Subject: A spinning reel under our own label

Hello,

We supply tackle shops and want our own mid-size spinning reel, for anglers who cast lures and bait from banks and piers all day. It will see rain and spray, but not dunking. We plan to sell 50,000 a year, and the works cost should stay at or below 25 euros.

It must fit the rods our customers already own. Their tubes are 16 to 20 mm in diameter, and the hoods take a foot 60 to 70 mm long and up to 15 mm wide.

The spool should hold at least 120 m of 0.33 mm nylon, and one turn of the handle should bring in at least 65 cm when it is full. The line must lie level, because heaps spoil the next cast. When a fish runs, the reel must give line at a pull that the angler sets, up to at least 40 N, and the setting must not drift while line runs out.

The handle must take a push of 40 N at the knob. It must not run backward, not even by a play that the hand can feel, but the angler must be able to switch this off. The bail should open with no more than 6 N where it picks up the line, stay open during the cast, and shut when the angler starts to wind. At two handle turns a second the reel should not shake.

Without line it should weigh no more than 400 g, since it is held all day. The handle should turn in for packing, without loose parts.

Our works makes small die-cast and moulded goods. Its mills have three axes and no rotary table.

Please send us a design that we can tool up for.

Regards,
Purchasing

**Design reasoning**

**What the fish and the hand do to the reel**

I design the drag for 50 N, to have something in hand over the 40 N asked. The line turns about a right angle at the roller, so the roller feels 50 × √2 = 71 N. The rod's foot feels only the outer leg, 50 N. A push of 40 N on a 60 mm crank gives 2.4 N m; the program's 3 N m is for 50 N.

A full spool has a line radius of about 23 mm. A ratio of 4 to 1 would recover 2π × 23 × 4 = 578 mm, which is too little. I take 46 teeth on 9, or 5.1 to 1, which gives 74 cm.

**Getting the spool shaft past the crank**

The spool must slide on a shaft that runs back through the rotor's pinion and past the crank axle. Plain bevel gears have axes that meet, so shaft and axle would collide. A face gear with a helical pinion lets the axes pass 8 mm apart. The gear's 8 mm shaft then clears the 4.45 mm spool shaft by 8 − 4 − 2.2 = 1.8 mm.

The face gear is die-cast zinc, so its curved teeth cost nothing extra per piece. The pinion is brass, turned and hobbed. Each runs in two ball bearings, and a shim picked at assembly sets the mesh.

The line pulls the spool about 29 mm beyond the pinion's nose. That is 1.5 N m, or 170 MPa in the plain shaft and about 370 MPa at the cross pin's hole, so the shaft is hardened 420 stainless.

**Level line without a rotary table**

A worm with an endless groove lays line well, but cutting it needs a rotary axis that the works lacks. A gear with a cam pin and a slotted slider comes from moulds and dies, with a few holes to drill, which also suits the cost.

With a straight slot the spool dwells at its ends: the outer tenth of the stroke gets acos(0.8)/π = 20% of the line, twice its share. An S-shaped slot evens this out. It also lengthens the stroke from 17 to 21 mm with the same 8.5 mm pin radius, for a line band of 22 mm. The slider runs on a 3 mm guide rod, which also keeps the spool shaft from turning.

**A drag that keeps its setting**

Discs at the rear of the body would have to be small, and half the radius needs twice the force. The spool's hollow core takes washers of 26.4 mm. Three felts give three slipping pairs at a mean radius of 9.7 mm. The spring, about 103 N/mm, is pressed 2.85 mm at full drag and gives about 290 N. At a friction of 0.12 the felts hold 3 × 0.12 × 290 × 9.7 = 1.0 N m. The thrust washer behind the spool adds a little, which makes about 50 N on the line.

The knob touches only the shaft and a plate keyed to it, so the running spool cannot turn it. Nut, spring and plate are captive in the knob. The nut stops on the plate's hub before the spring goes solid.

The spool is 6061 aluminium, forged as a double cup and turned, with a skirt wall of 0.8 mm. A separate ring, anodised gold, forms its lip.

**Stopping backward play**

A pawl on a 20-tooth ratchet lets the rotor fall back up to 18°, which is 12 mm at the roller. A bought roller clutch grips at once. It is pressed into a toothed ring, which a pawl holds. The lever turns a cam rod that lifts the pawl, so the whole clutch is freed for winding backward.

**Rotor, bail and balance**

A cast aluminium rotor would be stiffer, but about twice as heavy for the same walls, and it would need machining. Cost and mass decide for glass-filled nylon, moulded with a slide for each arm's pocket.

A torsion spring would only shut the bail and would need a latch to hold it open. One coil spring on a toggle rod does both. It holds the bail shut with about 87 N mm, passes dead centre, and holds it open with about 71. The peak of 105 N mm on the way, at 27.6 mm, is 3.8 N at the roller. A bent wire rod meets a ramp on the fixed clutch case and pushes the bail back past dead centre when winding starts.

Bail arm and roller sit on one side. A zinc holder with a nose, a cored rim weight and a brass fan balance them.

**Body, covers and foot**

Body and side cover are die-cast A380, split 4 mm to the far side of the middle plane. Slides form the nose and the sole. Two milled spigots, 43 mm apart, set the cover, so the two crank bearings line up. The foot is 65 × 13 mm with a sole radius of 9 mm. Side panel, arm covers and rear guard are moulded ABS.

**A crank that packs flat**

A hinged arm would work loose at its pin. Here the forged arm has a square tail with a taper of 4° a side, which a threaded brass weight draws into the hub. The hub is cast round a hardened 4.6 mm square axle, which sees 2400 / (0.208 × 4.6³) = 119 MPa in torsion and, with the knob 85 mm beyond the gear's end, 40 × 85 × 6 / 4.6³ = 210 MPa in bending. Thirteen turns of the weight let the arm slide out 9.2 mm and turn over. The grip is rosewood on a hard-anodised sleeve.

**Bought parts and order of assembly**

Bearings, clutch, screws, plain washers, shims, pins, rotor nut and line are bought. Forging, turning and hobbing need outside shops.

1. The panel goes on the body from outside and is screwed from within. Traverse and slider go in from the open side, then detent, cam rod and stop pin.
2. Pinion, spool shaft, face gear, shim and side cover follow, then guard and lever.
3. Clutch, pawl, front bearing and clutch case go on from the front.
4. The rotor, built up with its bail, is clamped on the pinion.
5. Click wheel, spool, drag knob and crank finish the reel.

**Check against the brief**

- Rod fit: met, 65 × 13 mm within 60 to 70 by 15, with a 9 mm sole for tube radii of 8 to 10.
- Line: met. 150 m of 0.33 mm fills 72% of the space wound, and the 120 m asked 57%.
- Recovery: met, 74 cm against 65.
- Level line: to be tested. I estimate 0.77 to 1.25 of the mean share along the band.
- Drag of 40 N: 50 N by calculation; the felt's friction is to be tested. Nothing that turns with the spool touches the knob. At the core the same setting pulls 23 / 16.3 = 1.4 times as hard; you must still say whether that is allowed.
- Push of 40 N: to be tested. I estimate about 120 MPa in the hub against a yield of 160, a margin of only 1.3, so its wall must grow. The taper must be assembled dry, as grease raises the stress.
- No backward play, with a switch: the switch is met (the pawl lifts about 1.5 mm from 0.9 mm teeth), the play is to be tested. The clutch grips at once, but 0.13 mm of backlash in the face gear is about 0.5 mm at the knob, and only the cap's clamping takes up the axle's play in the gear. If the hand feels the backlash, a thicker shim must reduce it, with a shorter boss on the traverse pinion to make room.
- Bail: opening is met, with 3.8 N plus 18 × 0.3 × 3 / 27.6 = 0.6 N of pivot friction against 6 N. Whether it stays open in a hard cast is to be tested; if not, it needs a stiffer spring. Tripping is tried on every reel.
- Shake: to be tested. About 15 g mm should remain, or 0.06 N at that speed, with a couple of about 6,000 g mm², or 25 N mm.
- Mass: missed, 430 g against 400. Balance weights, a stiffer rotor, the face gear and the drag knob's insides cost more than I could save. Before release, either you accept 430 g, or body and side cover change to magnesium and the grip to foam, which costs more. The saving, the stem's strength and the protection against spray must then be worked out. The model still has the A380 body and side cover and the rosewood grip.
- Packing: met. The knob's reach from the middle plane falls from 111 mm to the hub's 63. The slim taper may need a knock to free it.
- Rain and spray: to be tested. Close covers and shielded bearings resist splashes only.
- Cost: not costed. Quotes must show whether it keeps to 25 euros. The cam traverse, the nylon rotor and the cast gears serve it.

Weak spots remain. With the whole 71 N roller force on it, I expect the stem to yield from about 81 N and the face gear, if cranked against full drag, from about 89 N. Both are under the usual margin of 1.5, and below the 71 × 1.4 = 100 N that full drag reaches at the spool's core, so the stem's flute must be filled and the gear cast in a stronger zinc alloy. In damp nylon the roller may sink 3.5 mm with play, of the 4.4 mm between its collar and the lip, so the rotor's arm needs deeper ribs. A drag knob forced hard may load the cross pin almost to its rated 1580 N, and press the zinc click wheel on it with some 290 MPa; a solid hardened pin and a steel wheel must replace them. None of this, nor the hub's thicker wall, is in the model yet, and it will add some grams to the 430.

design.py (build123d, millimetres) builds the pieces and their assembly, and ends with product, the parts list, where each made piece names the folder of its shop programs. Its other words: bodies: what moves as one, the first standing still; joins: how the copies of a body hold; joints: a tree, each at 0 in the pose drawn; stops: copies that meet at the end of a range; loops: pins that close a linkage; couples: gears, screws, belts and cables; followers: pushed along until they touch; plucks: bent aside at the tip; springs: their two ends; order: each copy with the way it comes from, and how far; show: about six seconds of the product at work; stands: false if it is held, hung or bolted down; mounted: what a wall, door or bench holds; pushed: stays until it is moved on; seat: steadied by a rider; yearly: how many are made in a year; spec: the ratings, loads, sizes and flows of such a product; turn: leaves its place by turning. Part 1 of 3:

FILE: design.py
"""Front-drag spinning reel, size 4000: 5.1 to 1, 21 mm stroke, folding crank with a wooden knob."""
from functools import cache
from math import acos, asin, atan, atan2, cos, degrees, hypot, pi, radians, sin, tan

from build123d import *


# The reel's axes: X along the spool shaft to the rear, -Y up the stem, Z along the crank axle.
# Outlines and profiles are lists of corners; a last extra number is the corner's radius.
LIE, LIFT = (12.7, 18.5, 0), 27.8
ROTOR_ANGLE, CRANK_ANGLE, BAR_ANGLE, KNOB_ANGLE = 29, -47, -43, 4
PRESS = 0.09  # interference of the lip ring, the lever's socket and the drag nut
PITCH = {2: 0.4, 2.5: 0.45, 3: 0.5, 4: 0.7}
UP, DOWN, FORE, AFT = (0, 0, 1), (0, 0, -1), (-1, 0, 0), (1, 0, 0)

# Body: sections from keel to foot (front x, y; rear x, y; half thickness; front and rear chamfer; front and rear flank)
BODY_ROWS = [
    (-13, 21.5, 35.5, 21.5, 4.6, 1.5, 17, 3.6, 2.4), (-13, 17, 36, 17, 8.7, 1.5, 18, 7.5, 3.2), (-13, 12, 36.3, 12, 11.4, 1.5, 18, 10, 3.8),
    (-13, 6, 36.3, 6, 12.5, 1.5, 16, 11, 4.4), (-13, 0, 36, 0, 12.5, 1.5, 14, 11, 4.6), (-13, -7, 33, -7, 12.5, 1.5, 12.5, 11, 4.8),
    (-13, -15, 27, -15, 12.5, 2, 11.5, 10.5, 4.8), (-12.9, -22, 20.5, -23, 12.4, 6.5, 11, 7.8, 4.8), (-11.6, -29, 13, -32.5, 11.5, 9, 10.5, 5.5, 4.6),
    (-11.8, -36, 5.5, -41.5, 9.8, 6.5, 8.5, 4.4, 4.2), (-16, -43.5, -3, -50, 8, 5.2, 7, 3.5, 3.4), (-21.5, -50.5, -11, -57.5, 6.5, 4.5, 5.5, 2.9, 2.7),
    (-26.5, -57.5, -17.5, -64, 5.4, 4, 4.5, 2.3, 2.3), (-30.2, -65, -21.7, -70.3, 4.9, 3.8, 3.8, 1.8, 1.8), (-32.4, -73, -23.5, -76, 4.8, 3.5, 3.5, 1.6, 1.6),
    (-33.6, -80, -24.2, -81.5, 4.8, 3.5, 3.5, 1.5, 1.5), (-34.4, -86, -24, -87.2, 4.8, 4, 4, 1.2, 1.2), (-37.5, -89.8, -21, -91.6, 5.4, 7, 7, 1.2, 1.2),
    (-43, -91.9, -16, -94.9, 5.8, 12, 12, 1.2, 1.2), (-46.5, -93.9, -13, -97.6, 6, 15, 15, 1.2, 1.2), (-47, -95.9, -13, -99.7, 6, 15, 15, 1.2, 1.2)]
REAR_X, KEEL_Y, DRAFT = 35, 20.2, 2
BODY_PLAN = [(-70, -110), (REAR_X, -110), (REAR_X, 19.4, 6), (18, KEEL_Y), (-70, KEEL_Y)]
FOOT = Location((-30.6, -96.9, 0), (0, 0, -6.3))
FOOT_LENGTH, SOLE_R = 65, 9  # the sole suits rod seats of 16 to 20 mm
FOOT_ROWS = [(0, 6.5, -0.8, 4.4), (11, 6.4, -0.7, 4), (22, 6, -0.5, 2.9), (33, 5.5, -0.3, 1.5)]  # along, half width, edge, crown
FOOT_PLAN = [(FOOT_LENGTH / 2, 0), (32.1, 5.6, 2.5), (26, 7.5), (-26, 7.5), (-32.1, 5.6, 2.5), (-FOOT_LENGTH / 2, 0), (-32.1, -5.6, 2.5), (-26, -7.5), (26, -7.5), (32.1, -5.6, 2.5)]
FLANGE_X, NOSE_X, NOSE_R = -17.4, -19.4, 17.8  # inside the rotor
FLANGE = [(0, 11.3), (11, 11.3), (22, 12.3), (22, -FLANGE_X), (0, -FLANGE_X)]
FLANGE_RELIEF = (-15.5, 11.6)  # beyond this z the flange ends at this x
STEM_FLUTE = [(-14, -49, 1.2), (-25.2, -63, 1.1), (-23.2, -64.6, 1.1), (-11, -51.6, 1.2)]  # cores the stem from the far side
SEAM_Z, COVER_END = -4, [(-4, -56.5), (-23, -44.5)]  # the side cover's seam, and where it ends on the stem
ROOM = [(-15.9, 14.5, 1), (-15.9, -18.4, 1), (-10.6, -20, 3), (-8.4, -32.5, 6), (-10.7, -41.9, 1.5), (-5.2, -45.6, 1.5), (4, -38.8, 9),
        (18.5, -22, 1), (18.5, -8.8), (29.6, -8.8, 1), (31.2, -6.5, 1), (31.2, 16, 1), (25, 18.5, 3), (0.8, 18.5, 1), (0.8, 7.5, 1),
        (-4.4, 7.5, 1), (-4.4, 18.4, 1), (-11, 18.4, 1), (-11, 14.5)]  # gear case
SLIDER_ROOM = [(20, -7.7, 0.8), (30.9, -7.7, 2), (33.5, -1.5, 4), (33.5, 2, 4), (31.1, 5.5, 2), (31.1, 15.9, 0.8), (20, 15.9, 0.8)]
PANEL = [(-11, 6.6), (-11, -25.5, 30), (-9.3, -36, 14), (-24.7, -56.6), (-19.5, -56.6, 5), (-7, -41.5, 30), (10.5, -19.5, 30), (17.5, -1, 8), (2, 6.8, 15)]  # ends 1 short of the front
PANEL_THICK, PANEL_HOLE, PANEL_SCREW = 1.5, 18.6, (-1.5, -27.5, 3.5)  # screwed from inside
PANEL_TAB, PANEL_TAB_Z = (-9, -5, 5.5, 8), 8.5  # reaches through the body's wall and takes the gate on its free end
COVER_SCREWS = [(-1.8, 15.8, -6.4), (13.6, -24.2, -6.4), (-10, -46.6, -6.4)]
PILOTS, PILOT_BORE, PILOT_PLAY, PILOT_HIGH = COVER_SCREWS[:2], 4, 0.06, 1.2  # spigots that set the cover, milled in one set-up with the bearing seats
GUARD_CENTRE, GUARD_SCALE, GUARD_SCREW = (17, 3, 0), 1.08, (REAR_X + 1.4, 7.5, 0)
GUARD = [(21, 25), (21, 16.5), (30.5, 13.5, 6), (33, 0), (40, 0), (40, 25)]

# Drive: a face gear on a helical pinion
OFFSET, MODULE, GEAR_TEETH, PINION_TEETH, HELIX, SHIFT, BACKLASH = 8, 0.6, 46, 9, -45, 0.75, 0.04
GEAR_R, GEAR_FACE, GEAR_BACK, GEAR_TIP, GEAR_ENDS = 16.8, -5, -7.6, -3.75, (-15, 13.5)
# The flanks are those that the pinion generates, less 0.13 of backlash: radius; degrees of root, tip, tip, root
FACE_TOOTH = [(13.2, 0.6, 1.95, 3.3, 4.65), (14.4, -1.4, 0.75, 2.6, 4.9), (15.6, -3.15, -0.35, 1.2, 3.9), (16.7, -4.75, -1.6, -0.5, 2.55)]
GEAR_FLOAT, SHIM = 0.05, 0.2  # the shim is picked from 0.1 to 0.3, in steps of 0.05, to set the mesh
GEAR_SHAFT, GEAR_FLATS, SQUARE, AXLE, AXLE_ENDS = 8, 7, 4.7, 4.6, (-13, 47)
GEAR_BEARING, GEAR_BEARING_Z, GEAR_SEAT = (8, 16, 5), (6.5, -13.7), 15.99  # 688, in seats of K7
PINION_BEARING, PINION_BEARING_X = (7, 14, 5), (-18.5, -32.5)  # 687
PINION_X, PINION_FACE, PINION_LENGTH, PINION_FLATS, PINION_KEY, PINION_THREAD, BORE = -9.3, 9.2, 38.7, 6, 14, (7, 0.75, 6), 4.5

# Traverse: a cam pin in an S-shaped slot, which evens the spool's speed, where some reels of this kind have a worm with an endless groove
WHEEL_TEETH, DRIVER_TEETH, WHEEL_BEARING, THROW, PIN_ANGLE, WHEEL_Z, WHEEL_THICK, CAM_PIN, SLOT_FLOOR = 44, 26, 35, 8.5, 65, 3.5, 2, 3, 1.6
WHEEL_POST, WHEEL_SEAT, WHEEL_BOSS = 4, 5.5, 8.8  # a screw and washer keep the gear on its post
WHEEL_GATE, GATE_ROOM = 5.3, 0.9  # a rib on the hub takes the gate outside the thrust face, under a relief in the body
WHEEL_DISTANCE = MODULE * (WHEEL_TEETH + DRIVER_TEETH) / 2
WHEEL_X, WHEEL_Y = WHEEL_DISTANCE * cos(radians(WHEEL_BEARING)), WHEEL_DISTANCE * sin(radians(WHEEL_BEARING)) - OFFSET
SLOT_X, SLOT_Y, SLOT_R, SLOT_LEAN, SLOT_WALL, STROKE = 3.15, 3.5, 2.8, 20, 1.1, 21  # the slot's bends; beyond them it leans back
SLOT_END, SLOT_NOW = (SLOT_X - (y - SLOT_Y) * tan(radians(SLOT_LEAN)) for y in (THROW + 0.1, THROW * sin(radians(PIN_ANGLE))))
CAM_SLOT = [(SLOT_END, -THROW - 0.1, 0), (SLOT_X, -SLOT_Y, 0, SLOT_R), (-SLOT_X, SLOT_Y, 0, SLOT_R), (-SLOT_END, THROW + 0.1, 0)]
SLIDER_X = WHEEL_X + THROW * cos(radians(PIN_ANGLE)) + SLOT_NOW
GUIDE, GUIDE_D, SLIDER_SCREW, SLIDER_HALF = (12, -1), 3, -6.3, 3.3  # the guide rod lies in a blind hole, which the rear guard shuts
SHAFT_D, SHAFT_X, SHAFT_TIP, SHAFT_TAIL, SHAFT_FLATS = 4.45, SLIDER_X - 3, -90.3, (7.5, 1), 3
SHAFT_LENGTH, SHAFT_NOSE, SHAFT_KEY, CROSS_PIN = SHAFT_X - SHAFT_TIP, 13, 21.8, (1.5, 8)

# Anti-reverse: a roller clutch in a toothed ring that a pawl holds
CLUTCH_X, CLUTCH, RING_TEETH, RING_R, RING_BORE = -23.5, (10, 14, 8), 20, (8.6, 9.5), 13.97
PAWL_X, PAWL_THICK, PAWL_PIVOT, PAWL_HOLE, PAWL_SPRING_ANGLE, PAWL_SPRING = -25.2, 1.5, (-11, 7.8), 3, 115, (12.4, 16.1)
PAWL = [(-2.4, 8.5), (-3.35, 12.12, 0.4), (-4.42, 11.62), (-4.93, 12.7, 0.4), (-6.56, 11.94, 0.4), (-6.06, 10.86), (-7.7, 10.1, 0.6), (-10, 11.3, 2),
        (-14.5, 11, 3.2), (-14.5, -2.4, 0.8), (-12.2, -2.4, 0.8), (-12, 3.2, 1.5), (-7.7, 5.9, 2), (-6.6, 8.3, 1)]
CASE_X, CASE_LENGTH, CASE_SCREW_R, CASE_SCREW_ANGLES, CASE_SEAT_X, CASE_BORE = -17.6, 21.3, 14, (60, -35, -130), -25, 2 * NOSE_R + 0.02
CASE_SEAT, CASE_REGISTER = PINION_BEARING[2] + 0.1, 2.2  # depths of the two bores, which are cut in one set-up
RAMP, RAMP_RISE, RAMP_EASE = (0, -125), (0.8, 6.2), 1.6  # degrees and heights of toe and top; it grows out of the case's flange, gently at first
ROD_Y, ROD_D, ROD_ENDS, ROD_CAM, ROD_KEY, CAM_FLAT, STOP_PIN, STOP_PIN_X = -15, 3.9, (29.2, -28), 4.5, 4.5, 0.2, (1.5, 10), 17.65

# Anti-reverse lever
LEVER_SEAT, LEVER_X, LEVER_SWING = 24.8, 25, 40
STOP_ROOF = STOP_PIN[1] / 2 * sin(radians(LEVER_SWING)) + 0.4 * STOP_PIN[0] * cos(radians(LEVER_SWING))  # the pin's ends stop on it
LEVER_FIN = [(LEVER_X + 0.4, -3), (LEVER_X + 0.1, -5.5), (15.5, -17.5, 0.8), (25, -17.5, 1.2), (30, -3)]
# Its detent: a sprung slide on the cam rod, whose two teeth snap the stop pin to either end
DETENT_X, DETENT_LENGTH, DETENT_HALF, DETENT_TEETH, DETENT_FLANK, DETENT_LIFT, DETENT_SEAT = 11.6, 4.6, 4.6, 3.3, 36, 1.5, -15.8

# Rotor and bail; places on an arm are taken from the bail's pivot
ROTOR_REAR, ARM_REAR, RING_FRONT, ARM_ROOT, HUB_X, HUB_FRONT, LOBE_R = -14, -15.8, -21, -25.8, -37.5, -43.5, 30.4
ROTOR_CUP = [(22.6, -ROTOR_REAR), (24.7, -ROTOR_REAR), (24.8, -ARM_REAR), (24.6, -RING_FRONT), (24, -RING_FRONT), (23.3, 51), (21.7, 51), (21.3, -HUB_FRONT, 0.8),
             (0, -HUB_FRONT), (0, -HUB_X), (4.8, -HUB_X), (5, 40, 0.5), (21.9, 40, 0.8)]
RIM_WEIGHT, RIM_SCREW = (25, 64, -19.4), (27.7, 135)  # inner radius, half angle, seat
FAN_X, FAN_SCREW, FAN_HOLE, FAN_THICK, NUT = -45, 12, 3.2, 3, (11, 3.5)  # the fan balances bail wire and rim weight
FAN = [(5.6, -4, 1), (9, -7, 4), (3.4, -12, 1.5), (5.4, -20, 1.5), (14.7, -17.5, 17), (22.8, 0, 17), (14.7, 17.5, 17), (5.4, 20, 1.5), (3.4, 12, 1.5), (9, 7, 4), (5.6, 4, 1)]
PIVOT_X, PIVOT_D, ARM_R, ARM_TOP, ARM_FLOOR, SUPPORT_Z, SPIGOT_Z, BAIL_OPEN = -56.5, 6, 10, 35.8, 30.9, 36, 31, 105
ARM_LENGTH, ARM_SCREW, ARM_SCREW_Z, COVER_CROWN = ARM_REAR - PIVOT_X, (25.6, 4.4), 37.3, 39.8
ARM_POCKET = [(1, 8.1, 1), (1, -6.6, 1), (8, -6.6), (26, -7.6), (29, -8.5), (39.1, -8.5, 1), (39.1, 6.5, 1), (18, 6.5), (6, 8.1)]
HOLDER_NOSE = [(0, 6), (-21, -0.5, 7), (-21, -18.5, 4), (-8.4, -5.4, 2), (0, -5.4)]  # balances bail arm and roller
STOP_LUG = (215, 255)  # degrees; under the bail arm
TOGGLE_R, TOGGLE_ANGLE, TOGGLE_Z, ANCHOR, SEAT_HALF, SPRING_START, WIRE_D = 6.5, 71, 33.4, (32.5, -5.5), 2, 2.1, 1.5
TOGGLE_PIN = Vector(TOGGLE_R, 0).rotate(Axis.Z, TOGGLE_ANGLE)
TOGGLE_SPAN = Vector(ANCHOR) - TOGGLE_PIN
TOGGLE_ROD = [(0, 0, 5.4), (0, 0, 0, 1.5), (32.8, 0, 0)]
TRIP_D, TRIP_Y, TRIP_TIP, TRIP_LEG, TRIP_TRAVEL, TRIP_Z = 2, -6.2, -2.5, 31.3, 5, 34.2
TRIP_SLACK = 1  # degrees, so that the bail shuts on its own stop and not on the trip rod
TRIP_ROD = [(TRIP_TIP, 0, 38.2), (TRIP_TIP, 0, TRIP_Z, TRIP_D), (TRIP_LEG, 0, TRIP_Z, TRIP_D), (TRIP_LEG, 0, 19.2)]
BAIL_ARM_MID = 40.6
BAIL_ARM_ROWS = [  # along; near and far edge; ridge and its height; keel and its height
    (10.3, -1.4, 1.4, 0.2, 41.1, 0, 40.1), (9.3, -4.6, 4.6, 1.4, 41.7, 0, 40.1), (7, -7.6, 7.6, 2, 42.2, 0, 40.1), (3.6, -9.7, 9.7, 2.5, 42.6, 0, 40.1),
    (0, -10.3, 10.4, 3, 42.9, 0, 40.1), (-3.6, -9.7, 11, 4.2, 43.2, 1, 40.1), (-7, -7.4, 12.3, 6.4, 43.7, 2, 40.1), (-10, -2.8, 14, 9.6, 44.2, 5, 40.1),
    (-13, 2.4, 15.4, 12, 44.8, 9, 40.1), (-16, 7, 16.7, 13.2, 45.2, 12.6, 39.8), (-19, 9.2, 17.5, 13.4, 45.4, 14.4, 37), (-22, 9.6, 18, 13.4, 45.6, 15, 33.6),
    (-26, 9.6, 18.4, 13.4, 45.6, 15.2, 32), (-30, 9.6, 18, 13.4, 45.1, 15, 33), (-32.6, 10, 16.8, 13.2, 43.8, 14.2, 35.6), (-34, 11.6, 14.8, 13.2, 41.8, 13.4, 39.2)]
ROLLER_TILT, WIRE_GRIP, ROLLER_BEARING = 20, 3.8, (5, 8, 2.5)  # two MR85
ROLLER = Location((-26, 9.2, 37), (ROLLER_TILT - 90, 0, 0))
ROLLER_HALF, ROLLER_BORE, ROLLER_SCREW, ROLLER_SEAT, COLLAR_FACE, WIRE_OFFSET, BAIL_D = 2.6, 7.99, 6.6, (6.2, 3.2), -7.6, 4.5, 2.2
ROLLER_PROFILE = [(5.6, -ROLLER_HALF), (5.8, -2.4), (5.8, -2), (4.6, 0, 2), (5.8, 2), (5.8, 2.4), (5.6, ROLLER_HALF)]
# The collar's back is a cone that starts flush with the wire and leads the line over to the roller
ROLLER_COLLAR = [(0, COLLAR_FACE), (5.7, COLLAR_FACE), (7.2, -5.4, 2), (7.2, -3.6, 1), (6.5, -2.7), (2.95, -2.7), (2.95, -2.5), (2.5, -2.5), (2.5, 2.55), (2.35, 2.7), (0, 2.7)]
BAIL_WIRE = [(*(ROLLER * Pos(WIRE_OFFSET, 0, COLLAR_FACE + WIRE_GRIP)).position,), (*(ROLLER * Pos(WIRE_OFFSET, 0, -10)).position, 9), (-16, -24.5, 37.5, 25), (-19, -62.5, 30.5, 33),
             (-24, -54.5, -28, 20), (-18.5, -40, -32, 27), (-11, -16.5, -39, 15), (-8, -6, -39)]

# Spool and drag; heights are taken forward from the skirt's end
SPOOL_X, SKIRT_R, SKIRT_BORE, UNDER_Z, BAND, CORE_R, LIP_Z, LIP_SEAT, FRONT_Z = -32.3, 26.2, 25.4, 27.7, (29, 51), 16.3, (51, 55.6), 21.5, 59.7
BUSH_SEAT, WELL_R, WELL_Z, RECESS_R, RECESS_Z, CLIP_GROOVE, EAR_R, EAR_D, EAR_Z = 6.5, 13.5, 36, 16.8, 53, (14.1, 41.7, 42.9), 13.1, 4, 36.8
BUSH_BORE, BUSH_D, BUSH_FLANGE, BUSH_Z = 4.5, BUSH_SEAT + 0.04, 10, (UNDER_Z - 1, WELL_Z - 0.2)
RELIEF, FLOOR_POCKET = (19.6, 53.2, 57.2), [(5.9, UNDER_Z - 1), (6.5, 33.2, 1.5), (11.5, 33.2, 1.5), (12.1, UNDER_Z - 1)]  # they lighten front and floor
SPOOL_SKIRT = [(SKIRT_R - 0.3, 0), (SKIRT_R, 0.3), (SKIRT_R, BAND[0])]
SPOOL_FRONT = [(LIP_SEAT + PRESS / 2, BAND[1]), (LIP_SEAT + PRESS / 2, 57.6, 2.5), (17.6, FRONT_Z)]
SPOOL_WELL = [(RECESS_R, FRONT_Z), (RECESS_R, RECESS_Z), (14.8, RECESS_Z), (14.8, 45.5), (WELL_R, 44), (WELL_R, WELL_Z)]
LIP_RING = [(23.3, LIP_Z[0]), (24.8, LIP_Z[0] + 1.7, 0.8), (24.4, LIP_Z[1] - 1, 2), (22.4, LIP_Z[1])]
WASHER_D, WASHER_THICK, FELT_THICK, FELT_HOLE, EARED_HOLE, KEY_HOLE = 26.4, 0.8, 1, 10, 7, (4.6, 3.1, 0.5)
EAR = [(13.07, -1.85), (14.95, -1.85, 1.8), (14.95, 1.85, 1.8), (13.07, 1.85), (11.45, 13.2, 13.1), (-11.45, 13.2, 13.1)]
EARED = [(s * x, s * y, *r) for s in (1, -1) for x, y, *r in EAR]
STACK_Z = [WELL_Z + k * (FELT_THICK + WASHER_THICK) for k in range(4)]
DRAG_CLIP = [(*Vector(13.85 if 0 < k < 5 else 13.5, 0).rotate(Axis.Z, 30 + 60 * k), 2 if 0 < k < 5 else 0) for k in range(6)]
CLIP_D, CLICK_D, CLICK_SCREW, CLICK_Z, CLICK_PIN_Z = 0.8, 0.5, (12.4, 7.4), 22.4, 23.2
CLICK_SPRING = [(13.8, 6, 0), (13.8, 8.8, 0, 1.3), (11, 8.8, 0, 1.3), (11, -3, 0, 1.5), (6.6, 0, 0, 0.8), (6.6, 0, -3.8)]

# Drag knob: nut, spring, keyed plate and clicks are captive in it. The nut stops on the plate; nothing touches the spool
KNOB_RIM, KNOB_SEAT, DRAG_TURNS, NUT_SLEEVE, NUT_HEX, NUT_Z = 56.7, 58.2, 2.5, 7, 13, (50, 56.5, 58.7)
PLATE_FLOOR, PLATE_FLANGE, PLATE_FLUTES, PLATE_R = STACK_Z[3] + 1.2, (19.2, 53.2, 54.4), 24, (8.15, 8.8)
KEEPER_D, KEEPER_HOLE, KEEPER_THICK, KEEPER_Z, KEEPER_SCREW, KNOB_CLICK_D = 28.6, 18, 0.5, 51.7, (12.1, 2.3), 0.8
CLICK_HOOK = (-3.9, 11.6, 1.6)  # the keeper's hole for the click's hooked tail
KNOB_CLICK = [(-4.2, 11.9, 2), (-4.2, 11.9, 0, 0.8), (-1, 13.7, 0, 1.5), (1.55, 13.7, 0, 1.5), (1.55, 10.5, 0, 1.5), (-7, 10.5, 0, 6),
              (-12.4, 0, 0, 1.2), (-8.6, 0, 0, 1), (-8.6, 0, -2.8)]

# Crank
HUB_Z, HUB_R, ROOT_Z, ROOT_SQUARE, ROOT_CORNER, ROOT_X, WEIGHT_X, FOLD = 13.5, 5.8, 55.3, 6.8, 2, (-3.3, 7.4), -5.4, 9.2
TAPER, SOCKET_FLOOR, WEIGHT_TIP = 4, -4, -13  # the weight draws the tail's square taper, of so many degrees a side, tight into the hub
TAPER_X = 2  # the tail bears from its end to here, where the hub's wall is still thick, and stands clear of the mouth
SOCKET_CORNER, MOUTH_X, MOUTH_CORNER = 2.2, 4.2, 1  # behind its square mouth the socket has well rounded corners
HUB = [(0, HUB_Z + 0.2), (2.5, HUB_Z + 0.1), (3.9, HUB_Z), (5, HUB_Z + 0.1), (5, 46), (5.7, 46.3), (HUB_R, 62.2, 0.9), (4.6, 62.3), (4.5, 62.7), (2.2, 63.2, 12), (0, 63.25)]
CRANK_COLLAR = [(8.3, 14.4), (9.6, 14.4), (9.5, 19.6, 1.3), (7.7, 19.9), (7, 31.5, 1.2), (5.1, 31.5), (5.1, 28.5), (5.7, 28.5), (6.3, 18.4), (8.2, 18.1)]
CRANK_R, BALL_Z, BALL_R, SPINDLE_Z, KNOB_Z = 60, 63.1, 6, 67.3, 98.9

CRANK_ROWS = [(7, ROOT_Z, 3.9), (15, 55.9, 4), (25, 56.8, 3.9), (35, 58.4, 3.6), (45, 60.8, 3.3), (CRANK_R - 3, 63.5, 3)]  # along, height, radius
WEIGHT_STUD = [(0, WEIGHT_TIP), (1.5, WEIGHT_TIP), (2, WEIGHT_TIP + 0.5), (2, -1.5), (1.6, -1.5), (1.6, 0)]
WEIGHT_BODY = [(4.2, 0), (4.2, 1.6), (5.5, 2.6), (5.5, 14.2), (4.1, 14.6), (3.9, 17.2, 1.8), (1.2, 17.8)]
FLUTES, FLUTE_D, FLUTE_R, WEIGHT_SLOT = 12, 3, 6.55, (1, 16.3)
SPINDLE_HEX, SPINDLE_STUD, JOURNAL_D, JOURNAL_END = (9, 2.8), 6.5, 5.9, 22.6
SLEEVE_Z, SLEEVE_D, SLEEVE_LENGTH, SLEEVE_BORES, SLEEVE_STEP = 70.3, 8.9, 36, (6, 7.3), 19.4
BARREL_HALF, BARREL_END, BARREL_HOLES, CAP_X = 22, (14, 2.5), (9, 9.5), 7.3
BARREL = [(8, -BARREL_HALF), (9.7, -BARREL_HALF, 1.3), (13.3, 0, 115), (9.7, BARREL_HALF, 1.3), (8, BARREL_HALF)]
KNOB_END = [(BARREL_END[0] / 2 - 0.15, 0), (BARREL_END[0] / 2 - 0.1, 1.6), (0, 1.9)]
END_RELIEF = (3, 0.8)  # in the recess's floor, for the gate on the knob end's back
KNOB_CAP = [(3.45, -3), (3.67, -2.6), (3.67, 0), (4.7, 0), (4.7, 3.4), (2.6, 4.1, 10), (0.75, 4.1)]
CAP_HOLLOW = (5.5, 2.4)  # diameter and top
CAP_BOLT_Z, CAP_RIM = -18.3, -16.1  # on the far side


# ---- Features
def bent(corners, closed=False):
    """Lines and tangent arcs through corners (x, y, z, radius)."""
    points, edges, marks = [Vector(c[:3]) for c in corners], [], []
    for k, (c, p) in enumerate(zip(corners, points)):
        if len(c) < 4 or not c[3]:
            marks.append((p, None, p))
            continue
        a, b = (points[k - 1] - p).normalized(), (points[(k + 1) % len(points)] - p).normalized()
        half = radians(a.get_angle(b)) / 2
        marks.append((p + a * (c[3] / tan(half)), p + (a + b).normalized() * (c[3] / sin(half) - c[3]), p + b * (c[3] / tan(half))))
    for k, (start, middle, end) in enumerate(marks):
        if middle is not None:
            edges.append(Edge.make_three_point_arc(start, middle, end))
        if closed or k < len(marks) - 1:
            edges.append(Edge.make_line(end, marks[(k + 1) % len(marks)][0]))
    return edges


def outline(corners):
    face = Face(Wire(bent([(c[0], c[1], 0, *c[2:]) for c in corners], closed=True)))
    return face if face.normal_at().Z > 0 else -face


def rect(x0, x1, y0, y1, r=0):
    return outline([(x0, y0, r), (x1, y0, r), (x1, y1, r), (x0, y1, r)])


def polar(r, angle, z=0):
    return (r * cos(radians(angle)), r * sin(radians(angle)), z)


def sector(r0, r1, a0, a1):
    arcs = [Edge.make_three_point_arc(*(polar(r, a) for a in (a0, (a0 + a1) / 2, a1))) for r in (r1, r0)]
    return Face(Wire([arcs[0], Edge.make_line(polar(r1, a1), polar(r0, a1)), arcs[1], Edge.make_line(polar(r0, a0), polar(r1, a0))]))


def prism(face, z0, z1, draft=0):
    """The face drawn from z0 to z1, narrowing by the draft."""
    way = (0, 0, abs(z1 - z0))
    solid = Solid.extrude_taper(face, way, draft) if draft else Solid.extrude(face, way)
    return Pos(0, 0, z0) * (solid if z1 > z0 else solid.mirror(Plane.XY))


def slab(face, half, draft, z=0):
    """The face drawn both ways from a parting at z."""
    return prism(face, z, z + half, draft).fuse(prism(face, z, z - half, draft))


def spun(profile):
    return Solid.revolve(Rot(90, 0, 0) * outline(profile), 360, Axis.Z)


def post(d, z0, z1, draft=0, at=(0, 0)):
    """A round pin or hole of diameter d at z0, narrowing toward z1."""
    return Pos(*at[:2]) * spun([(0, z0), (d / 2, z0), (d / 2 - abs(z1 - z0) * tan(radians(draft)), z1), (0, z1)])


def ahead(x, y=0):
    """The place of a piece whose z points forward along the spool shaft."""
    return Location(Plane((x, y, 0), (0, 1, 0), FORE))


def cut(*solids):
    for solid in solids:
        add(solid, mode=Mode.SUBTRACT)


def drilled(at, along, d, depth, **more):
    return dict(at=tuple(at), along=tuple(along), d=d, depth=depth, **more)


def reamed(at, along, d, depth):
    return drilled(at, along, round(d - 0.2, 1), depth, ream=d)


def tapped(at, along, size, depth):
    return drilled(at, along, round(size - PITCH[size], 2), round(depth + 1.6 * PITCH[size], 1), tap=size, tap_depth=depth)


def drill(holes):
    """Cuts drilled, reamed, tapped and countersunk holes."""
    for h in holes:
        r, mouth, tip = h["d"] / 2, h.get("tap", h.get("ream", h["d"])) / 2, 0.3 * h["d"]
        step, sink = h.get("tap_depth", h["depth"]), h.get("countersink", 2 * mouth) / 2
        wall = [(sink, -0.5), *([(sink, 0), (mouth, sink - mouth)] if sink > mouth else []), (mouth, step), *([(r, step)] if mouth > r else [])]
        cut(Location(Plane(h["at"], z_dir=h["along"])) * spun([(0, -0.5), *wall, *([(r, h["depth"])] if step < h["depth"] else []), (0, h["depth"] + tip)]))


def gear(teeth, shift=0, helix=0, backlash=0.1):
    """The outline of an involute gear, with a tooth on +x."""
    pitch, angle = MODULE * teeth / 2 / cos(radians(helix)), atan(tan(radians(20)) / cos(radians(helix)))
    root, tip, base = pitch - MODULE * (1.25 - shift), pitch + MODULE * (1 + shift), pitch * cos(angle)
    rolls = {r: acos(min(base / r, 1)) for r in (root, (root + tip) / 2, tip)}
    flank = [(r, degrees((pi / 2 + 2 * shift * tan(radians(20)) - backlash / MODULE) / teeth + tan(angle) - angle - tan(a) + a)) for r, a in rolls.items()]
    edges = []
    for k in range(teeth):
        rising, falling, following = ([polar(r, 360 * n / teeth + side * a) for r, a in flank] for n, side in ((k, -1), (k, 1), (k + 1, -1)))
        edges += [Edge.make_three_point_arc(*rising), Edge.make_line(rising[2], falling[2]), Edge.make_three_point_arc(*falling[::-1]), Edge.make_line(falling[0], following[0])]
    return Face(Wire(edges))


def make_wire(corners, d):
    path = Wire(bent(corners))
    with BuildPart() as wire:
        with BuildSketch(Plane(corners[0][:3], z_dir=Vector(corners[1][:3]) - Vector(corners[0][:3]))):
            Circle(d / 2)
        sweep(path=path)
    return wire.part


def make_ring(bore, outside, width):
    with BuildPart() as ring:
        with BuildSketch():
            Circle(outside / 2)
            Circle(bore / 2, mode=Mode.SUBTRACT)
        extrude(amount=width)
    return ring.part


def make_turned(profile):
    with BuildPart() as piece:
        with BuildSketch(Plane.XZ):
            add(outline(profile))
        revolve(axis=Axis.Z)
    return piece.part


# ---- Body
def body_section(fx, fy, rx, ry, half, front, rear, front_flank, rear_flank):
    span, lean, edges = Vector(rx - fx, ry - fy), tan(radians(DRAFT)), []
    for side in (1, -1):
        at = lambda s, z: Vector(fx, fy, side * z) + span.normalized() * (s % span.length)
        a, b, c, d = at(front_flank * lean, front_flank), at(front, half), at(-rear, half), at(-rear_flank * lean, rear_flank)
        edges += [Edge.make_line((fx, fy, 0), a), Edge.make_bezier(a, at(0.38 * front, half - 0.38 * (half - front_flank)), b), Edge.make_line(b, c),
                  Edge.make_bezier(c, at(-0.4 * rear, half - 0.4 * (half - rear_flank)), d), Edge.make_line(d, (rx, ry, 0))]
    return Wire(edges)


@cache
def body_loft():
    return Solid.make_loft([body_section(*row) for row in BODY_ROWS])


def panel_bed():
    return Pos(0.3, 0, -PANEL_THICK) * body_loft()


def panel_window():
    x0, x1, y0, y1 = PANEL_TAB
    return prism(outline(PANEL), PANEL_TAB_Z, 14) & prism(rect(x0 - 0.15, x1 + 0.15, y0 - 0.15, y1), PANEL_TAB_Z, 14)


def cover_plan(gap):
    (x0, y0), (x1, y1) = COVER_END
    return outline([(FLANGE_X - gap, 40), (FLANGE_X - gap, -30), (-40, -30), (x1, y1 - gap), (x0, y0 - gap), (50, y0), (50, 40)])


@cache
def trimmed_loft():
    return (body_loft() & slab(outline(BODY_PLAN), 15, DRAFT)).solid()


@cache
def housing():
    """Body and side cover as one smooth shape, with the flange and the lever's notch."""
    with BuildPart() as shape:
        add(ahead(0) * spun(FLANGE))
        cut(*(prism(rect(FLANGE_RELIEF[0] - 0.4, 0, -25, 25), s * 23, s * FLANGE_RELIEF[1], 2) for s in (1, -1)))
        add(trimmed_loft())
        notch = rect(LEVER_SEAT - 0.25, 45, -30, ROD_Y + 5.1, 1)
        cut(prism(notch, 14, 0, 1), prism(notch, -14, 0, 1))
    return shape.part


def foot():
    rows = [(-s, *row) for s, *row in FOOT_ROWS[:0:-1]] + FOOT_ROWS
    sections = [Wire([Edge.make_three_point_arc((s, edge, w), (s, crown, 0), (s, edge, -w)),
                      *Wire.make_polygon([(s, edge, -w), (s, -5, -w), (s, -5, w), (s, edge, w)], close=False).edges()]) for s, w, edge, crown in rows]
    return FOOT * (Solid.make_loft(sections) & (Plane.XZ * prism(outline(FOOT_PLAN), -9, 9)))


def sole():
    """The rod's room under the foot, and the long recess in the sole."""
    rod = Pos(0, -SOLE_R) * Rot(0, 90, 0) * post(2 * SOLE_R, -36, 36)
    return FOOT * rod.fuse(Rot(-90, 0, 0) * prism(rect(-16.5, 16.5, -1.9, 1.9, 1.8), -1, 2.2, 8))


def gear_seat(mouth, floor, end, stock):
    """A seat for a gear bearing and the hole behind it; stock is left for boring."""
    return Pos(0, -OFFSET) * post(GEAR_SEAT - stock, mouth, floor, 1.5 * bool(stock)).fuse(post(13, mouth, end, 1.5))


def nose_seat(stock):
    return ahead(0) * post(PINION_BEARING[1] - stock, -CLUTCH_X + 0.5, -PINION_BEARING_X[0], 1.5 * bool(stock))


def nose_hole():
    return ahead(0) * post(12, 20, 9, 1.5)


CASE_SCREWS = [(ahead(CASE_SEAT_X) * Pos(polar(CASE_SCREW_R, a))).position for a in CASE_SCREW_ANGLES]
BODY_HOLES = [*(tapped((x, y, SEAM_Z - h), UP, 2, 4.4 + h) for (x, y, _), h in zip(COVER_SCREWS, (PILOT_HIGH, PILOT_HIGH, 0))), *(tapped(p, AFT, 2, 5) for p in CASE_SCREWS),
              tapped((REAR_X, *GUARD_SCREW[1:]), FORE, 2, 4.8), drilled(PANEL_SCREW, UP, 2.4, 3), reamed((REAR_X, *GUIDE), FORE, GUIDE_D, 37.3),
              tapped((WHEEL_X, WHEEL_Y, WHEEL_SEAT), UP, 2, 4.4), reamed((LEVER_SEAT, ROD_Y, 0), FORE, 4, 9.4), reamed((NOSE_X, ROD_Y, 0), AFT, 4, 6.5)]


@cache
def body_casting(stock=0.5):
    crank, wheel = (0, -OFFSET), (WHEEL_X, WHEEL_Y)
    with BuildPart() as room:
        add(prism(outline(ROOM), -4.5, 12, 1))
        add(Pos(0.7, 0, -3) * body_loft(), mode=Mode.INTERSECT)
        add(prism(outline([*ROOM[:3], (-5, -21), (-5, 13), (-11, 14.5)]), -4.5, 6.4, 1.2))  # room for the face gear and pinion
        add(prism(rect(-15.6, -9, -11, 8, 1), 0, 9.2, 2))
        add(post(2 * GEAR_R + 0.8, -4.5, GEAR_TIP + 0.45, 2, crank))
        add(prism(outline(SLIDER_ROOM), -4.5, 3.8, 1.2))
        add(post(28.8, -4.5, WHEEL_Z + 2.4, 1.2, wheel))
        add(post(2 * WHEEL_GATE + 2.6, WHEEL_SEAT, WHEEL_BOSS + GATE_ROOM, 3, wheel))
        cut(post(19.6, 11, GEAR_BEARING_Z[0], 2, crank), post(8.4, 11, WHEEL_BOSS, 2, wheel), post(WHEEL_POST, 9, WHEEL_SEAT, 1, wheel),
            post(8, 11, PANEL_SCREW[2], 2, PANEL_SCREW), prism(rect(15.2, 20, -23, -10.8, 0.8), 11, STOP_ROOF, 1.5),
            post(6.6, 10, -5, 1, COVER_SCREWS[1]))
        cut(*(prism(rect(DETENT_X - 2.5, 16, y - 0.9, y + 0.9, 0.5), 11, STOP_ROOF, 1.5) for y in (ROD_Y - 3.6, ROD_Y + 3.2)))  # ribs keep the detent from turning
    with BuildPart() as body:
        add(housing())
        add(foot())
        add(ahead(0) * post(2 * NOSE_R + 1.15 * stock, -FLANGE_X, -NOSE_X, bool(stock)))  # centres the clutch case
        cut(sole(), prism(outline(STEM_FLUTE), -8.5, 0.5, 2), prism(cover_plan(0.65), -25, SEAM_Z, 1), prism(outline(PANEL), 0.2, 14) - panel_bed())
        add(post(PANEL_HOLE - 0.3, 10, 14, 1, crank))
        add(post(15.8, 14, 16.5, 2, crank))
        cut(room.part, gear_seat(6, 11.5, 17, stock), post(5.2, 12, PANEL_SCREW[2] + 1.5, 2, PANEL_SCREW), panel_window())
        add([post(PILOT_BORE - PILOT_PLAY + stock, SEAM_Z, SEAM_Z - PILOT_HIGH, 2 * bool(stock), p) for p in PILOTS])
        with Locations(ahead(0)):
            add(post(17.6, -NOSE_X, -CLUTCH_X, 2))
            add([post(5.6, -NOSE_X, -CASE_SEAT_X, 2, polar(CASE_SCREW_R, a)) for a in CASE_SCREW_ANGLES])
            add(post(5.4, -NOSE_X, -PAWL_X - 0.1, 2, PAWL_PIVOT))
            add(post(PAWL_HOLE - 0.2, 25, 27, 1, PAWL_PIVOT))
            add(Rot(0, 0, PAWL_SPRING_ANGLE) * prism(rect(PAWL_SPRING[1] - 0.11, 17.3, -2.4, 2.4), -NOSE_X, 28, 1))
        cut(nose_seat(stock), nose_hole())
    return body.part


def make_body():
    with BuildPart() as body:
        add(body_casting(0))
        drill(BODY_HOLES)
    return body.part


COVER_HOLES = [drilled(p, UP, 2.4, 4) for p in COVER_SCREWS]


@cache
def cover_casting(stock=0.5):  # on the far side
    crank = (0, -OFFSET)
    with BuildPart() as room:
        add(prism(outline([(-10.9, 8, 2), *ROOM[2:13], (4.5, 18.5, 1), (0, 10, 3), (-9, 16, 1)]), 0, -12, 1.5))
        add(Pos(0, 0, 1.8) * body_loft(), mode=Mode.INTERSECT)
        add(post(2 * GEAR_R + 1, -3, GEAR_BACK - 0.4, 2, crank))
        add(prism(rect(-19, -8, -14, 5, 1), -3, GEAR_BACK - 0.4, 3))  # for the pinion and the face gear's rim
        cut(post(19.4, -11, GEAR_BEARING_Z[1] + 5, 2, crank), post(7.4, -11, 0, 1, COVER_SCREWS[1]))
    with BuildPart() as cover:
        add(housing())
        add(prism(cover_plan(0), SEAM_Z, -25, 1), mode=Mode.INTERSECT)
        add(post(18.8, -11, -15.5, 2, crank))
        cut(room.part, gear_seat(-8, GEAR_BEARING_Z[1], -16, stock))
        cut(*(post(4.7, -13, p[2], 1, p) for p in COVER_SCREWS), *(post(PILOT_BORE - stock, SEAM_Z, SEAM_Z - PILOT_HIGH - 0.1, 3 * bool(stock), p) for p in PILOTS))
    return cover.part


def make_side_cover():
    with BuildPart() as cover:
        add(cover_casting(0))
        drill(COVER_HOLES)
    return cover.part


def panel_plan():
    return prism(Face(outline(PANEL).outer_wire().offset_2d(-0.1)), 0.2, 14) - post(PANEL_HOLE, 10, 14, 0, (0, -OFFSET))


def panel_boss():
    return post(4.8, 11, PANEL_SCREW[2] + 1.5, 1, PANEL_SCREW) - post(1.75, 4, 10.5, 0, PANEL_SCREW)


def panel_tab():
    return prism(rect(*PANEL_TAB), PANEL_TAB_Z, 11.5) & panel_plan()


def make_side_panel():
    with BuildPart() as panel:
        add(body_loft())
        add(panel_plan(), mode=Mode.INTERSECT)
        cut(panel_bed())
        add([panel_boss(), panel_tab()])
    return panel.part


def guard_outside():
    return trimmed_loft().scale(GUARD_SCALE, GUARD_CENTRE) & prism(outline(GUARD), -12, 12)


def guard_hole():
    return ahead(REAR_X, GUARD_SCREW[1]) * post(2.4, -3, 1)


def make_rear_guard():
    with BuildPart() as guard:
        add(guard_outside())
        cut(trimmed_loft(), guard_hole())
    return guard.part


# ---- Drive and traverse
def gear_flats():
    return [Rot(0, 0, a) * prism(rect(GEAR_FLATS / 2 - 0.03, 6, -5, 5), GEAR_ENDS[1] + 1, WHEEL_Z, 0.5).moved(Pos(-0.1, 0)) for a in (0, 180)]


GEAR_JOURNALS = [(3.8, GEAR_ENDS[0]), (4, GEAR_ENDS[0] + 0.2), (4, -8.5), (5.2, -8.5)], [(4.5, -3.6), (4, -3.6), (4, GEAR_ENDS[1] - 0.2), (3.8, GEAR_ENDS[1])]


def gear_blank(lower, upper):
    """The face gear's disc and teeth on a shaft of these two profiles."""
    with BuildPart() as wheel:
        add(spun([(0, lower[0][1]), *lower, (5.4, GEAR_BACK), (GEAR_R - 0.1, GEAR_BACK), (GEAR_R, GEAR_FACE), (4.55, GEAR_FACE), *upper, (0, upper[-1][1])]))
        heights = (GEAR_FACE - 0.05, GEAR_TIP, GEAR_TIP, GEAR_FACE - 0.05)
        rims = [Wire.make_polygon([Vector(r, r * radians(a - sum(angles) / 4), z).rotate(Axis.Z, sum(angles) / 4) for a, z in zip(angles, heights)]) for r, *angles in FACE_TOOTH]
        with PolarLocations(0, GEAR_TEETH):
            add(Solid.make_loft(rims))
        cut(*gear_flats())
    return wheel.part


def make_face_gear():
    with BuildPart() as wheel:
        add(gear_blank(*GEAR_JOURNALS))
        cut(prism(rect(-SQUARE / 2, SQUARE / 2, -SQUARE / 2, SQUARE / 2), -16, 14))
    return wheel.part


def make_pinion():
    twist = degrees(PINION_FACE * sin(radians(HELIX)) / (MODULE * PINION_TEETH / 2))
    with BuildPart() as pinion:
        add(Solid.extrude_linear_with_rotation(gear(PINION_TEETH, SHIFT, HELIX, BACKLASH), (0, 0, 0), (0, 0, PINION_FACE), twist))
        add(spun([(0, PINION_FACE), (3.5, PINION_FACE), (3.5, PINION_LENGTH - 0.5), (3, PINION_LENGTH), (0, PINION_LENGTH)]))
        cut(post(BORE, -1, PINION_LENGTH + 1), *(prism(rect(-5, 5, s * PINION_FLATS / 2, s * 5), PINION_KEY, PINION_LENGTH) for s in (1, -1)))
    return pinion.part


def double_d(d, flats):
    return (Face(Wire.make_circle(d / 2)) & rect(-d, d, -flats / 2, flats / 2)).faces()[0]


def make_traverse_pinion():
    with BuildPart() as driver:
        add(Rot(0, 0, WHEEL_BEARING - CRANK_ANGLE) * prism(gear(DRIVER_TEETH), 0, WHEEL_THICK + 0.2))
        add(post(10.5, 0, GEAR_BEARING_Z[0] - WHEEL_Z - GEAR_FLOAT))
        cut(Rot(0, 0, 90) * prism(double_d(GEAR_SHAFT + 0.1, GEAR_FLATS + 0.05), -1, 4))
    return driver.part


def make_traverse_gear():
    top = WHEEL_BOSS - WHEEL_Z - 0.05
    with BuildPart() as wheel:
        add(Rot(0, 0, WHEEL_BEARING + 180 / WHEEL_TEETH) * prism(gear(WHEEL_TEETH), 0, WHEEL_THICK))
        add(post(8.4, WHEEL_THICK, top, 1))
        add(prism(rect(2.5, WHEEL_GATE + 0.9, -0.9, 0.9, 0.8), WHEEL_THICK, top, 1))
        add(post(CAM_PIN, 0, SLOT_FLOOR + 0.15 - WHEEL_Z, 0, polar(THROW, PIN_ANGLE)))
        cut(post(WHEEL_POST + 0.15, -1, 6), post(5.5, 0, WHEEL_SEAT - WHEEL_Z + 0.05, 1))
    return wheel.part

def slider_socket():
    section = (Face(Wire.make_circle(SHAFT_D / 2 + 0.1)) & rect(-5, 5, -5, SHAFT_TAIL[1] + 0.08)).faces()[0]
    return ahead(0) * prism(section, 10.5, SLIDER_X - SHAFT_X - 0.1, 0.5)


SLIDER_HOLES = [reamed((2.1, *GUIDE), FORE, GUIDE_D + 0.1, 9.5), drilled((SLIDER_SCREW, 0, -SLIDER_HALF), UP, 2.2, 3, countersink=4.5)]


def slider_casting():
    band = lambda r: Pos(0, WHEEL_Y) * Face(Wire(bent(CAM_SLOT)).offset_2d(r))
    with BuildPart() as slider:
        add(slab(band(CAM_PIN / 2 + 0.05 + SLOT_WALL), 2, 0.5, SLIDER_HALF - 2))
        for plan, bottom in ((rect(-10, 2, -3.6, 3.6, 0.8), -SLIDER_HALF), (rect(-5, 2, GUIDE[0] - 2.8, GUIDE[0] + 2.8, 0.5), -4)):
            add(prism(plan, SLIDER_HALF - 2, SLIDER_HALF, 0.5))
            add(prism(plan, SLIDER_HALF - 2, bottom, 1.5))
        cut(prism(band(CAM_PIN / 2 + 0.05), SLOT_FLOOR, 4), slider_socket())
    return slider.part


def make_slider():
    with BuildPart() as slider:
        add(slider_casting())
        drill(SLIDER_HOLES)
    return slider.part


SHAFT_PROFILE = [(SHAFT_D / 2, SHAFT_LENGTH - SHAFT_NOSE - 0.2), (2, SHAFT_LENGTH - SHAFT_NOSE), (2, SHAFT_LENGTH - 0.5), (1.5, SHAFT_LENGTH)]
SHAFT_HOLES = [tapped((0, SHAFT_TAIL[1], SHAFT_X - SLIDER_X - SLIDER_SCREW), (0, -1, 0), 2, 4.2),
               drilled((0, SHAFT_FLATS, SHAFT_X - SPOOL_X + CLICK_PIN_Z), (0, -1, 0), CROSS_PIN[0], 7)]


def make_spool_shaft():
    with BuildPart() as shaft:
        add(spun([(0, 0), (SHAFT_D / 2, 0), *SHAFT_PROFILE, (0, SHAFT_LENGTH)]))
        cut(prism(rect(-3, 3, SHAFT_TAIL[1], 3), 0, SHAFT_TAIL[0]))
        cut(*(prism(rect(-3, 3, s * SHAFT_FLATS / 2, s * 3), SHAFT_LENGTH - SHAFT_KEY, SHAFT_LENGTH) for s in (1, -1)))
        drill(SHAFT_HOLES)
    return shaft.part


# ---- Anti-reverse
def ring_teeth():
    return outline([polar(r, 105.3 + 360 * k / RING_TEETH + a)[:2] for k in range(RING_TEETH) for r, a in ((RING_R[1], 0), (RING_R[0], 0), (RING_R[1], 15))])


def make_clutch_ring():
    with BuildPart() as ring:
        extrude(ring_teeth(), CLUTCH[2])
        cut(post(RING_BORE, 0, CLUTCH[2]))
    return ring.part


def make_pawl():
    with BuildPart() as pawl:
        extrude(outline(PAWL), PAWL_THICK)
        cut(post(PAWL_HOLE, 0, PAWL_THICK, 0, PAWL_PIVOT))
    return pawl.part


def make_clutch_case(stock=0):
    seat, floor, roof = CASE_X - PINION_BEARING_X[1], CASE_X - CASE_SEAT_X, CASE_LENGTH - 1.5
    spots = [polar(CASE_SCREW_R, a) for a in CASE_SCREW_ANGLES]
    (toe, top), (lip, rise) = RAMP, RAMP_RISE
    steps = [(toe + (top - toe) * k / 10, lip - 0.1 + (rise - lip + 0.1) * (k / 10) ** RAMP_EASE, 0.15 * (k == 10)) for k in range(11)]
    with BuildPart() as case:
        add(spun([(NOSE_R - 0.15, 0), (21.9, 0), (21.9, lip), (19.3, lip), (19, CASE_LENGTH, 1.2), (0, CASE_LENGTH), (0, roof), (NOSE_R - 0.35, roof)]))
        add(Solid.make_loft([Rot(0, 0, a) * Wire.make_polygon([(18.4, 0, 0.2), (21.8, 0, 0.2), (21.65, lean, h), (18.4, lean, h)]) for a, h, lean in steps]))  # trips the bail
        add(post(17.4, roof, seat, 1))
        add([post(7.9, roof, floor, 1, p) for p in spots])
        add(post(3.6, roof, CASE_X + 27.1, 1, PAWL_PIVOT))  # keeps the pawl on its pin
        cut(post(PINION_BEARING[1] - stock, seat, seat + CASE_SEAT), post(12, seat, CASE_LENGTH), post(CASE_BORE - stock, 0, CASE_REGISTER))
        cut(*(post(4.9, CASE_LENGTH, floor + 1.8, 1, p) for p in spots), *(post(2.4, floor, CASE_LENGTH, 0, p) for p in spots))
    return case.part


ROD_LENGTH = ROD_ENDS[0] - ROD_ENDS[1]
ROD_HOLES = [drilled(polar(3, -LEVER_SWING, ROD_ENDS[0] - STOP_PIN_X), polar(-1, -LEVER_SWING), STOP_PIN[0], 7)]


def make_cam_rod():
    with BuildPart() as rod:
        add(post(ROD_D, 0, ROD_LENGTH))
        cut(*(prism(rect(CAM_FLAT, 3, -3, 3), a, b) for a, b in ((0, ROD_KEY), (ROD_LENGTH - ROD_CAM, ROD_LENGTH))))
        drill(ROD_HOLES)
    return rod.part


def lever_socket():
    section = (Face(Wire.make_circle((ROD_D - PRESS) / 2)) & rect(-3, CAM_FLAT - PRESS / 2, -3, 3)).faces()[0]
    return Rot(-LEVER_SWING, 0, 0) * ahead(0) * prism(section, -LEVER_X, -ROD_ENDS[0])


def make_lever():
    with BuildPart() as lever:
        add(slab(outline(LEVER_FIN), 1.6, 4))
        add(ahead(0) * spun([(0, -LEVER_X), (3.8, -LEVER_X), (3.8, -30.4, 1.2), (0, -30.7)]))
        cut(lever_socket())
    return lever.part


def make_detent():
    half, top = DETENT_TEETH, DETENT_LENGTH
    tooth = outline([(-half, top), (half, top), (0, top + half * tan(radians(DETENT_FLANK)), 1.3)])
    with BuildPart() as detent:
        add(prism(rect(0.08 - STOP_ROOF, half + 0.1, -DETENT_HALF, DETENT_HALF, 0.5), 0, top, 1))
        add([Plane.XZ * prism(tooth, s * half, s * (DETENT_HALF - 0.2)) for s in (1, -1)])
        cut(post(ROD_D + 0.15, 0, top))
    return detent.part


# ---- Rotor and bail
ARMS = [Pos(PIVOT_X, 0, 0), Pos(PIVOT_X, 0, 0) * Rot(180, 0, 0)]


def trip_slot():
    return ARMS[1] * prism(rect(TRIP_LEG - 1.4, TRIP_LEG + TRIP_TRAVEL + 1.4, TRIP_Y - 1.3, TRIP_Y + 1.3, 0.5), ARM_TOP + 1, 19.5, 0.6)


def rim_pocket():
    inner, half, seat = RIM_WEIGHT
    return ahead(0) * prism(sector(inner - 0.4, 34, 180 - half - 0.6, 180 + half + 0.6), 13, -seat, 1.5)


def spool_room(wall=0, rear=RING_FRONT):
    """The room between the arms in which the spool slides."""
    return Pos(-PIVOT_X, 0) * ahead(0) * spun([(0, 10), (23.5, 10), (23.5, -rear - wall), (27.6 + wall, -rear - wall), (30 + wall, 69), (0, 69)])


def pivot_hole():
    return post(PIVOT_D + 0.2, ARM_TOP + 1, SPIGOT_Z, 0.5)


def head_room():
    """Sinks the pivot screw's head in the arm, clear of the spool."""
    return prism(outline([(-12, -3.9), (3.7, -3.7, 3.5), (3.7, 3.7, 3.5), (-12, 3.9)]), 27, SPIGOT_Z + 0.05)


def make_rotor():
    groove = lambda u0, u1, floor: prism(rect(u0, u1, TRIP_Y - TRIP_D / 2 - 0.15, TRIP_Y + TRIP_D / 2 + 0.15), ARM_TOP, floor)
    with BuildPart() as arm:
        add(prism(outline([(ARM_LENGTH, -10.8), (ARM_LENGTH, 10.8), (-10.4, 10.2, ARM_R), (-10.4, -10.2, ARM_R)]), 20, ARM_TOP, 1))
        flares = ((2, 10.1, 28, 9.6, 31), (RING_FRONT - PIVOT_X, 16.5, 21, 10.2, 32.4), (ARM_LENGTH, 16.8, 21, 10.3, 33.2))
        add(Solid.make_loft([Wire.make_polygon([(u, -w, z), (u, w, z), (u, top, high), (u, -top, high)]) for u, w, z, top, high in flares], ruled=True))
        cut(spool_room(), pivot_hole(), head_room(), post(2.3, ARM_TOP, 28.7, 0, ARM_SCREW))
        add(Pos(-PIVOT_X, 0) * ahead(0) * prism(sector(23.2, 28.8, -111, -69), 20, -ARM_ROOT, 1))  # the root stiffens the arm against the line's pull
    with BuildPart() as pocket:
        add(prism(outline(ARM_POCKET), ARM_TOP, 27, 1))
        cut(spool_room(2.2, ARM_ROOT), post(6.4, 25, 37, 1, ARM_SCREW), post(9.6, 25, 37, 1))
    with BuildPart() as toggle_arm:
        add(arm.part)
        cut(pocket.part - post(6.6, 25, ARM_FLOOR, 1, ANCHOR), post(3.4, ARM_FLOOR, ARM_FLOOR - 2.6, 0, ANCHOR))
        cut(prism(sector(4.8, 8.4, STOP_LUG[0] - BAIL_OPEN, STOP_LUG[1]), ARM_TOP, ARM_TOP - 2.5))  # its ends stop the bail
    with BuildPart() as trip_arm:
        add(arm.part)
        cut(pocket.part - prism(rect(0, 42, -12, TRIP_Y + 2.8), 25, 37, 1), prism(sector(4.8, 8.4, 95, 205), ARM_TOP, ARM_TOP - 3))
        cut(groove(TRIP_TIP - TRIP_D / 2 - 0.1, TRIP_LEG, TRIP_Z - TRIP_D / 2 - 0.1), groove(6, 22, 31.6), groove(28.5, TRIP_LEG, 31.6))  # the trip rod slides on two pads
    with BuildPart() as rotor:
        add(ahead(0) * spun(ROTOR_CUP))
        add([ARMS[0] * toggle_arm.part, ARMS[1] * trip_arm.part])
        add(ahead(0) * prism(sector(23.3, LOBE_R, 108, 252), -ARM_REAR, -RING_FRONT, 1))
        add(ahead(0) * prism(sector(19.6, 23.2, -135, -45), 41, 26.6, 1))  # stiffens the cup under the roller's arm
        add(ahead(0) * post(7, -HUB_FRONT, -FAN_X, 2, (FAN_SCREW, 0)))
        cut(rim_pocket(), ahead(0) * prism(double_d(7.2, PINION_FLATS + 0.2), -HUB_X, -HUB_FRONT, 0.8), trip_slot())
        cut(ahead(0) * post(2.3, -FAN_X, 39, 0, (FAN_SCREW, 0)), ahead(0) * post(2.4, 19, 22, 0, polar(*RIM_SCREW)))
    return rotor.part


RIM_HOLES = [tapped(polar(*RIM_SCREW), DOWN, 2, 6)]


def rim_core():
    inner, half, seat = RIM_WEIGHT
    return prism(sector(inner + 1.2, LOBE_R - 1.2, RIM_SCREW[1] + 7, 176 + half), 0, seat - ROTOR_REAR + 1.3, 4)


def rim_casting():
    inner, half, seat = RIM_WEIGHT
    with BuildPart() as weight:
        add(prism(sector(inner, LOBE_R, 180 - half, 180 + half), 0, seat - ROTOR_REAR, 1.5))
        cut(rim_core())
    return weight.part
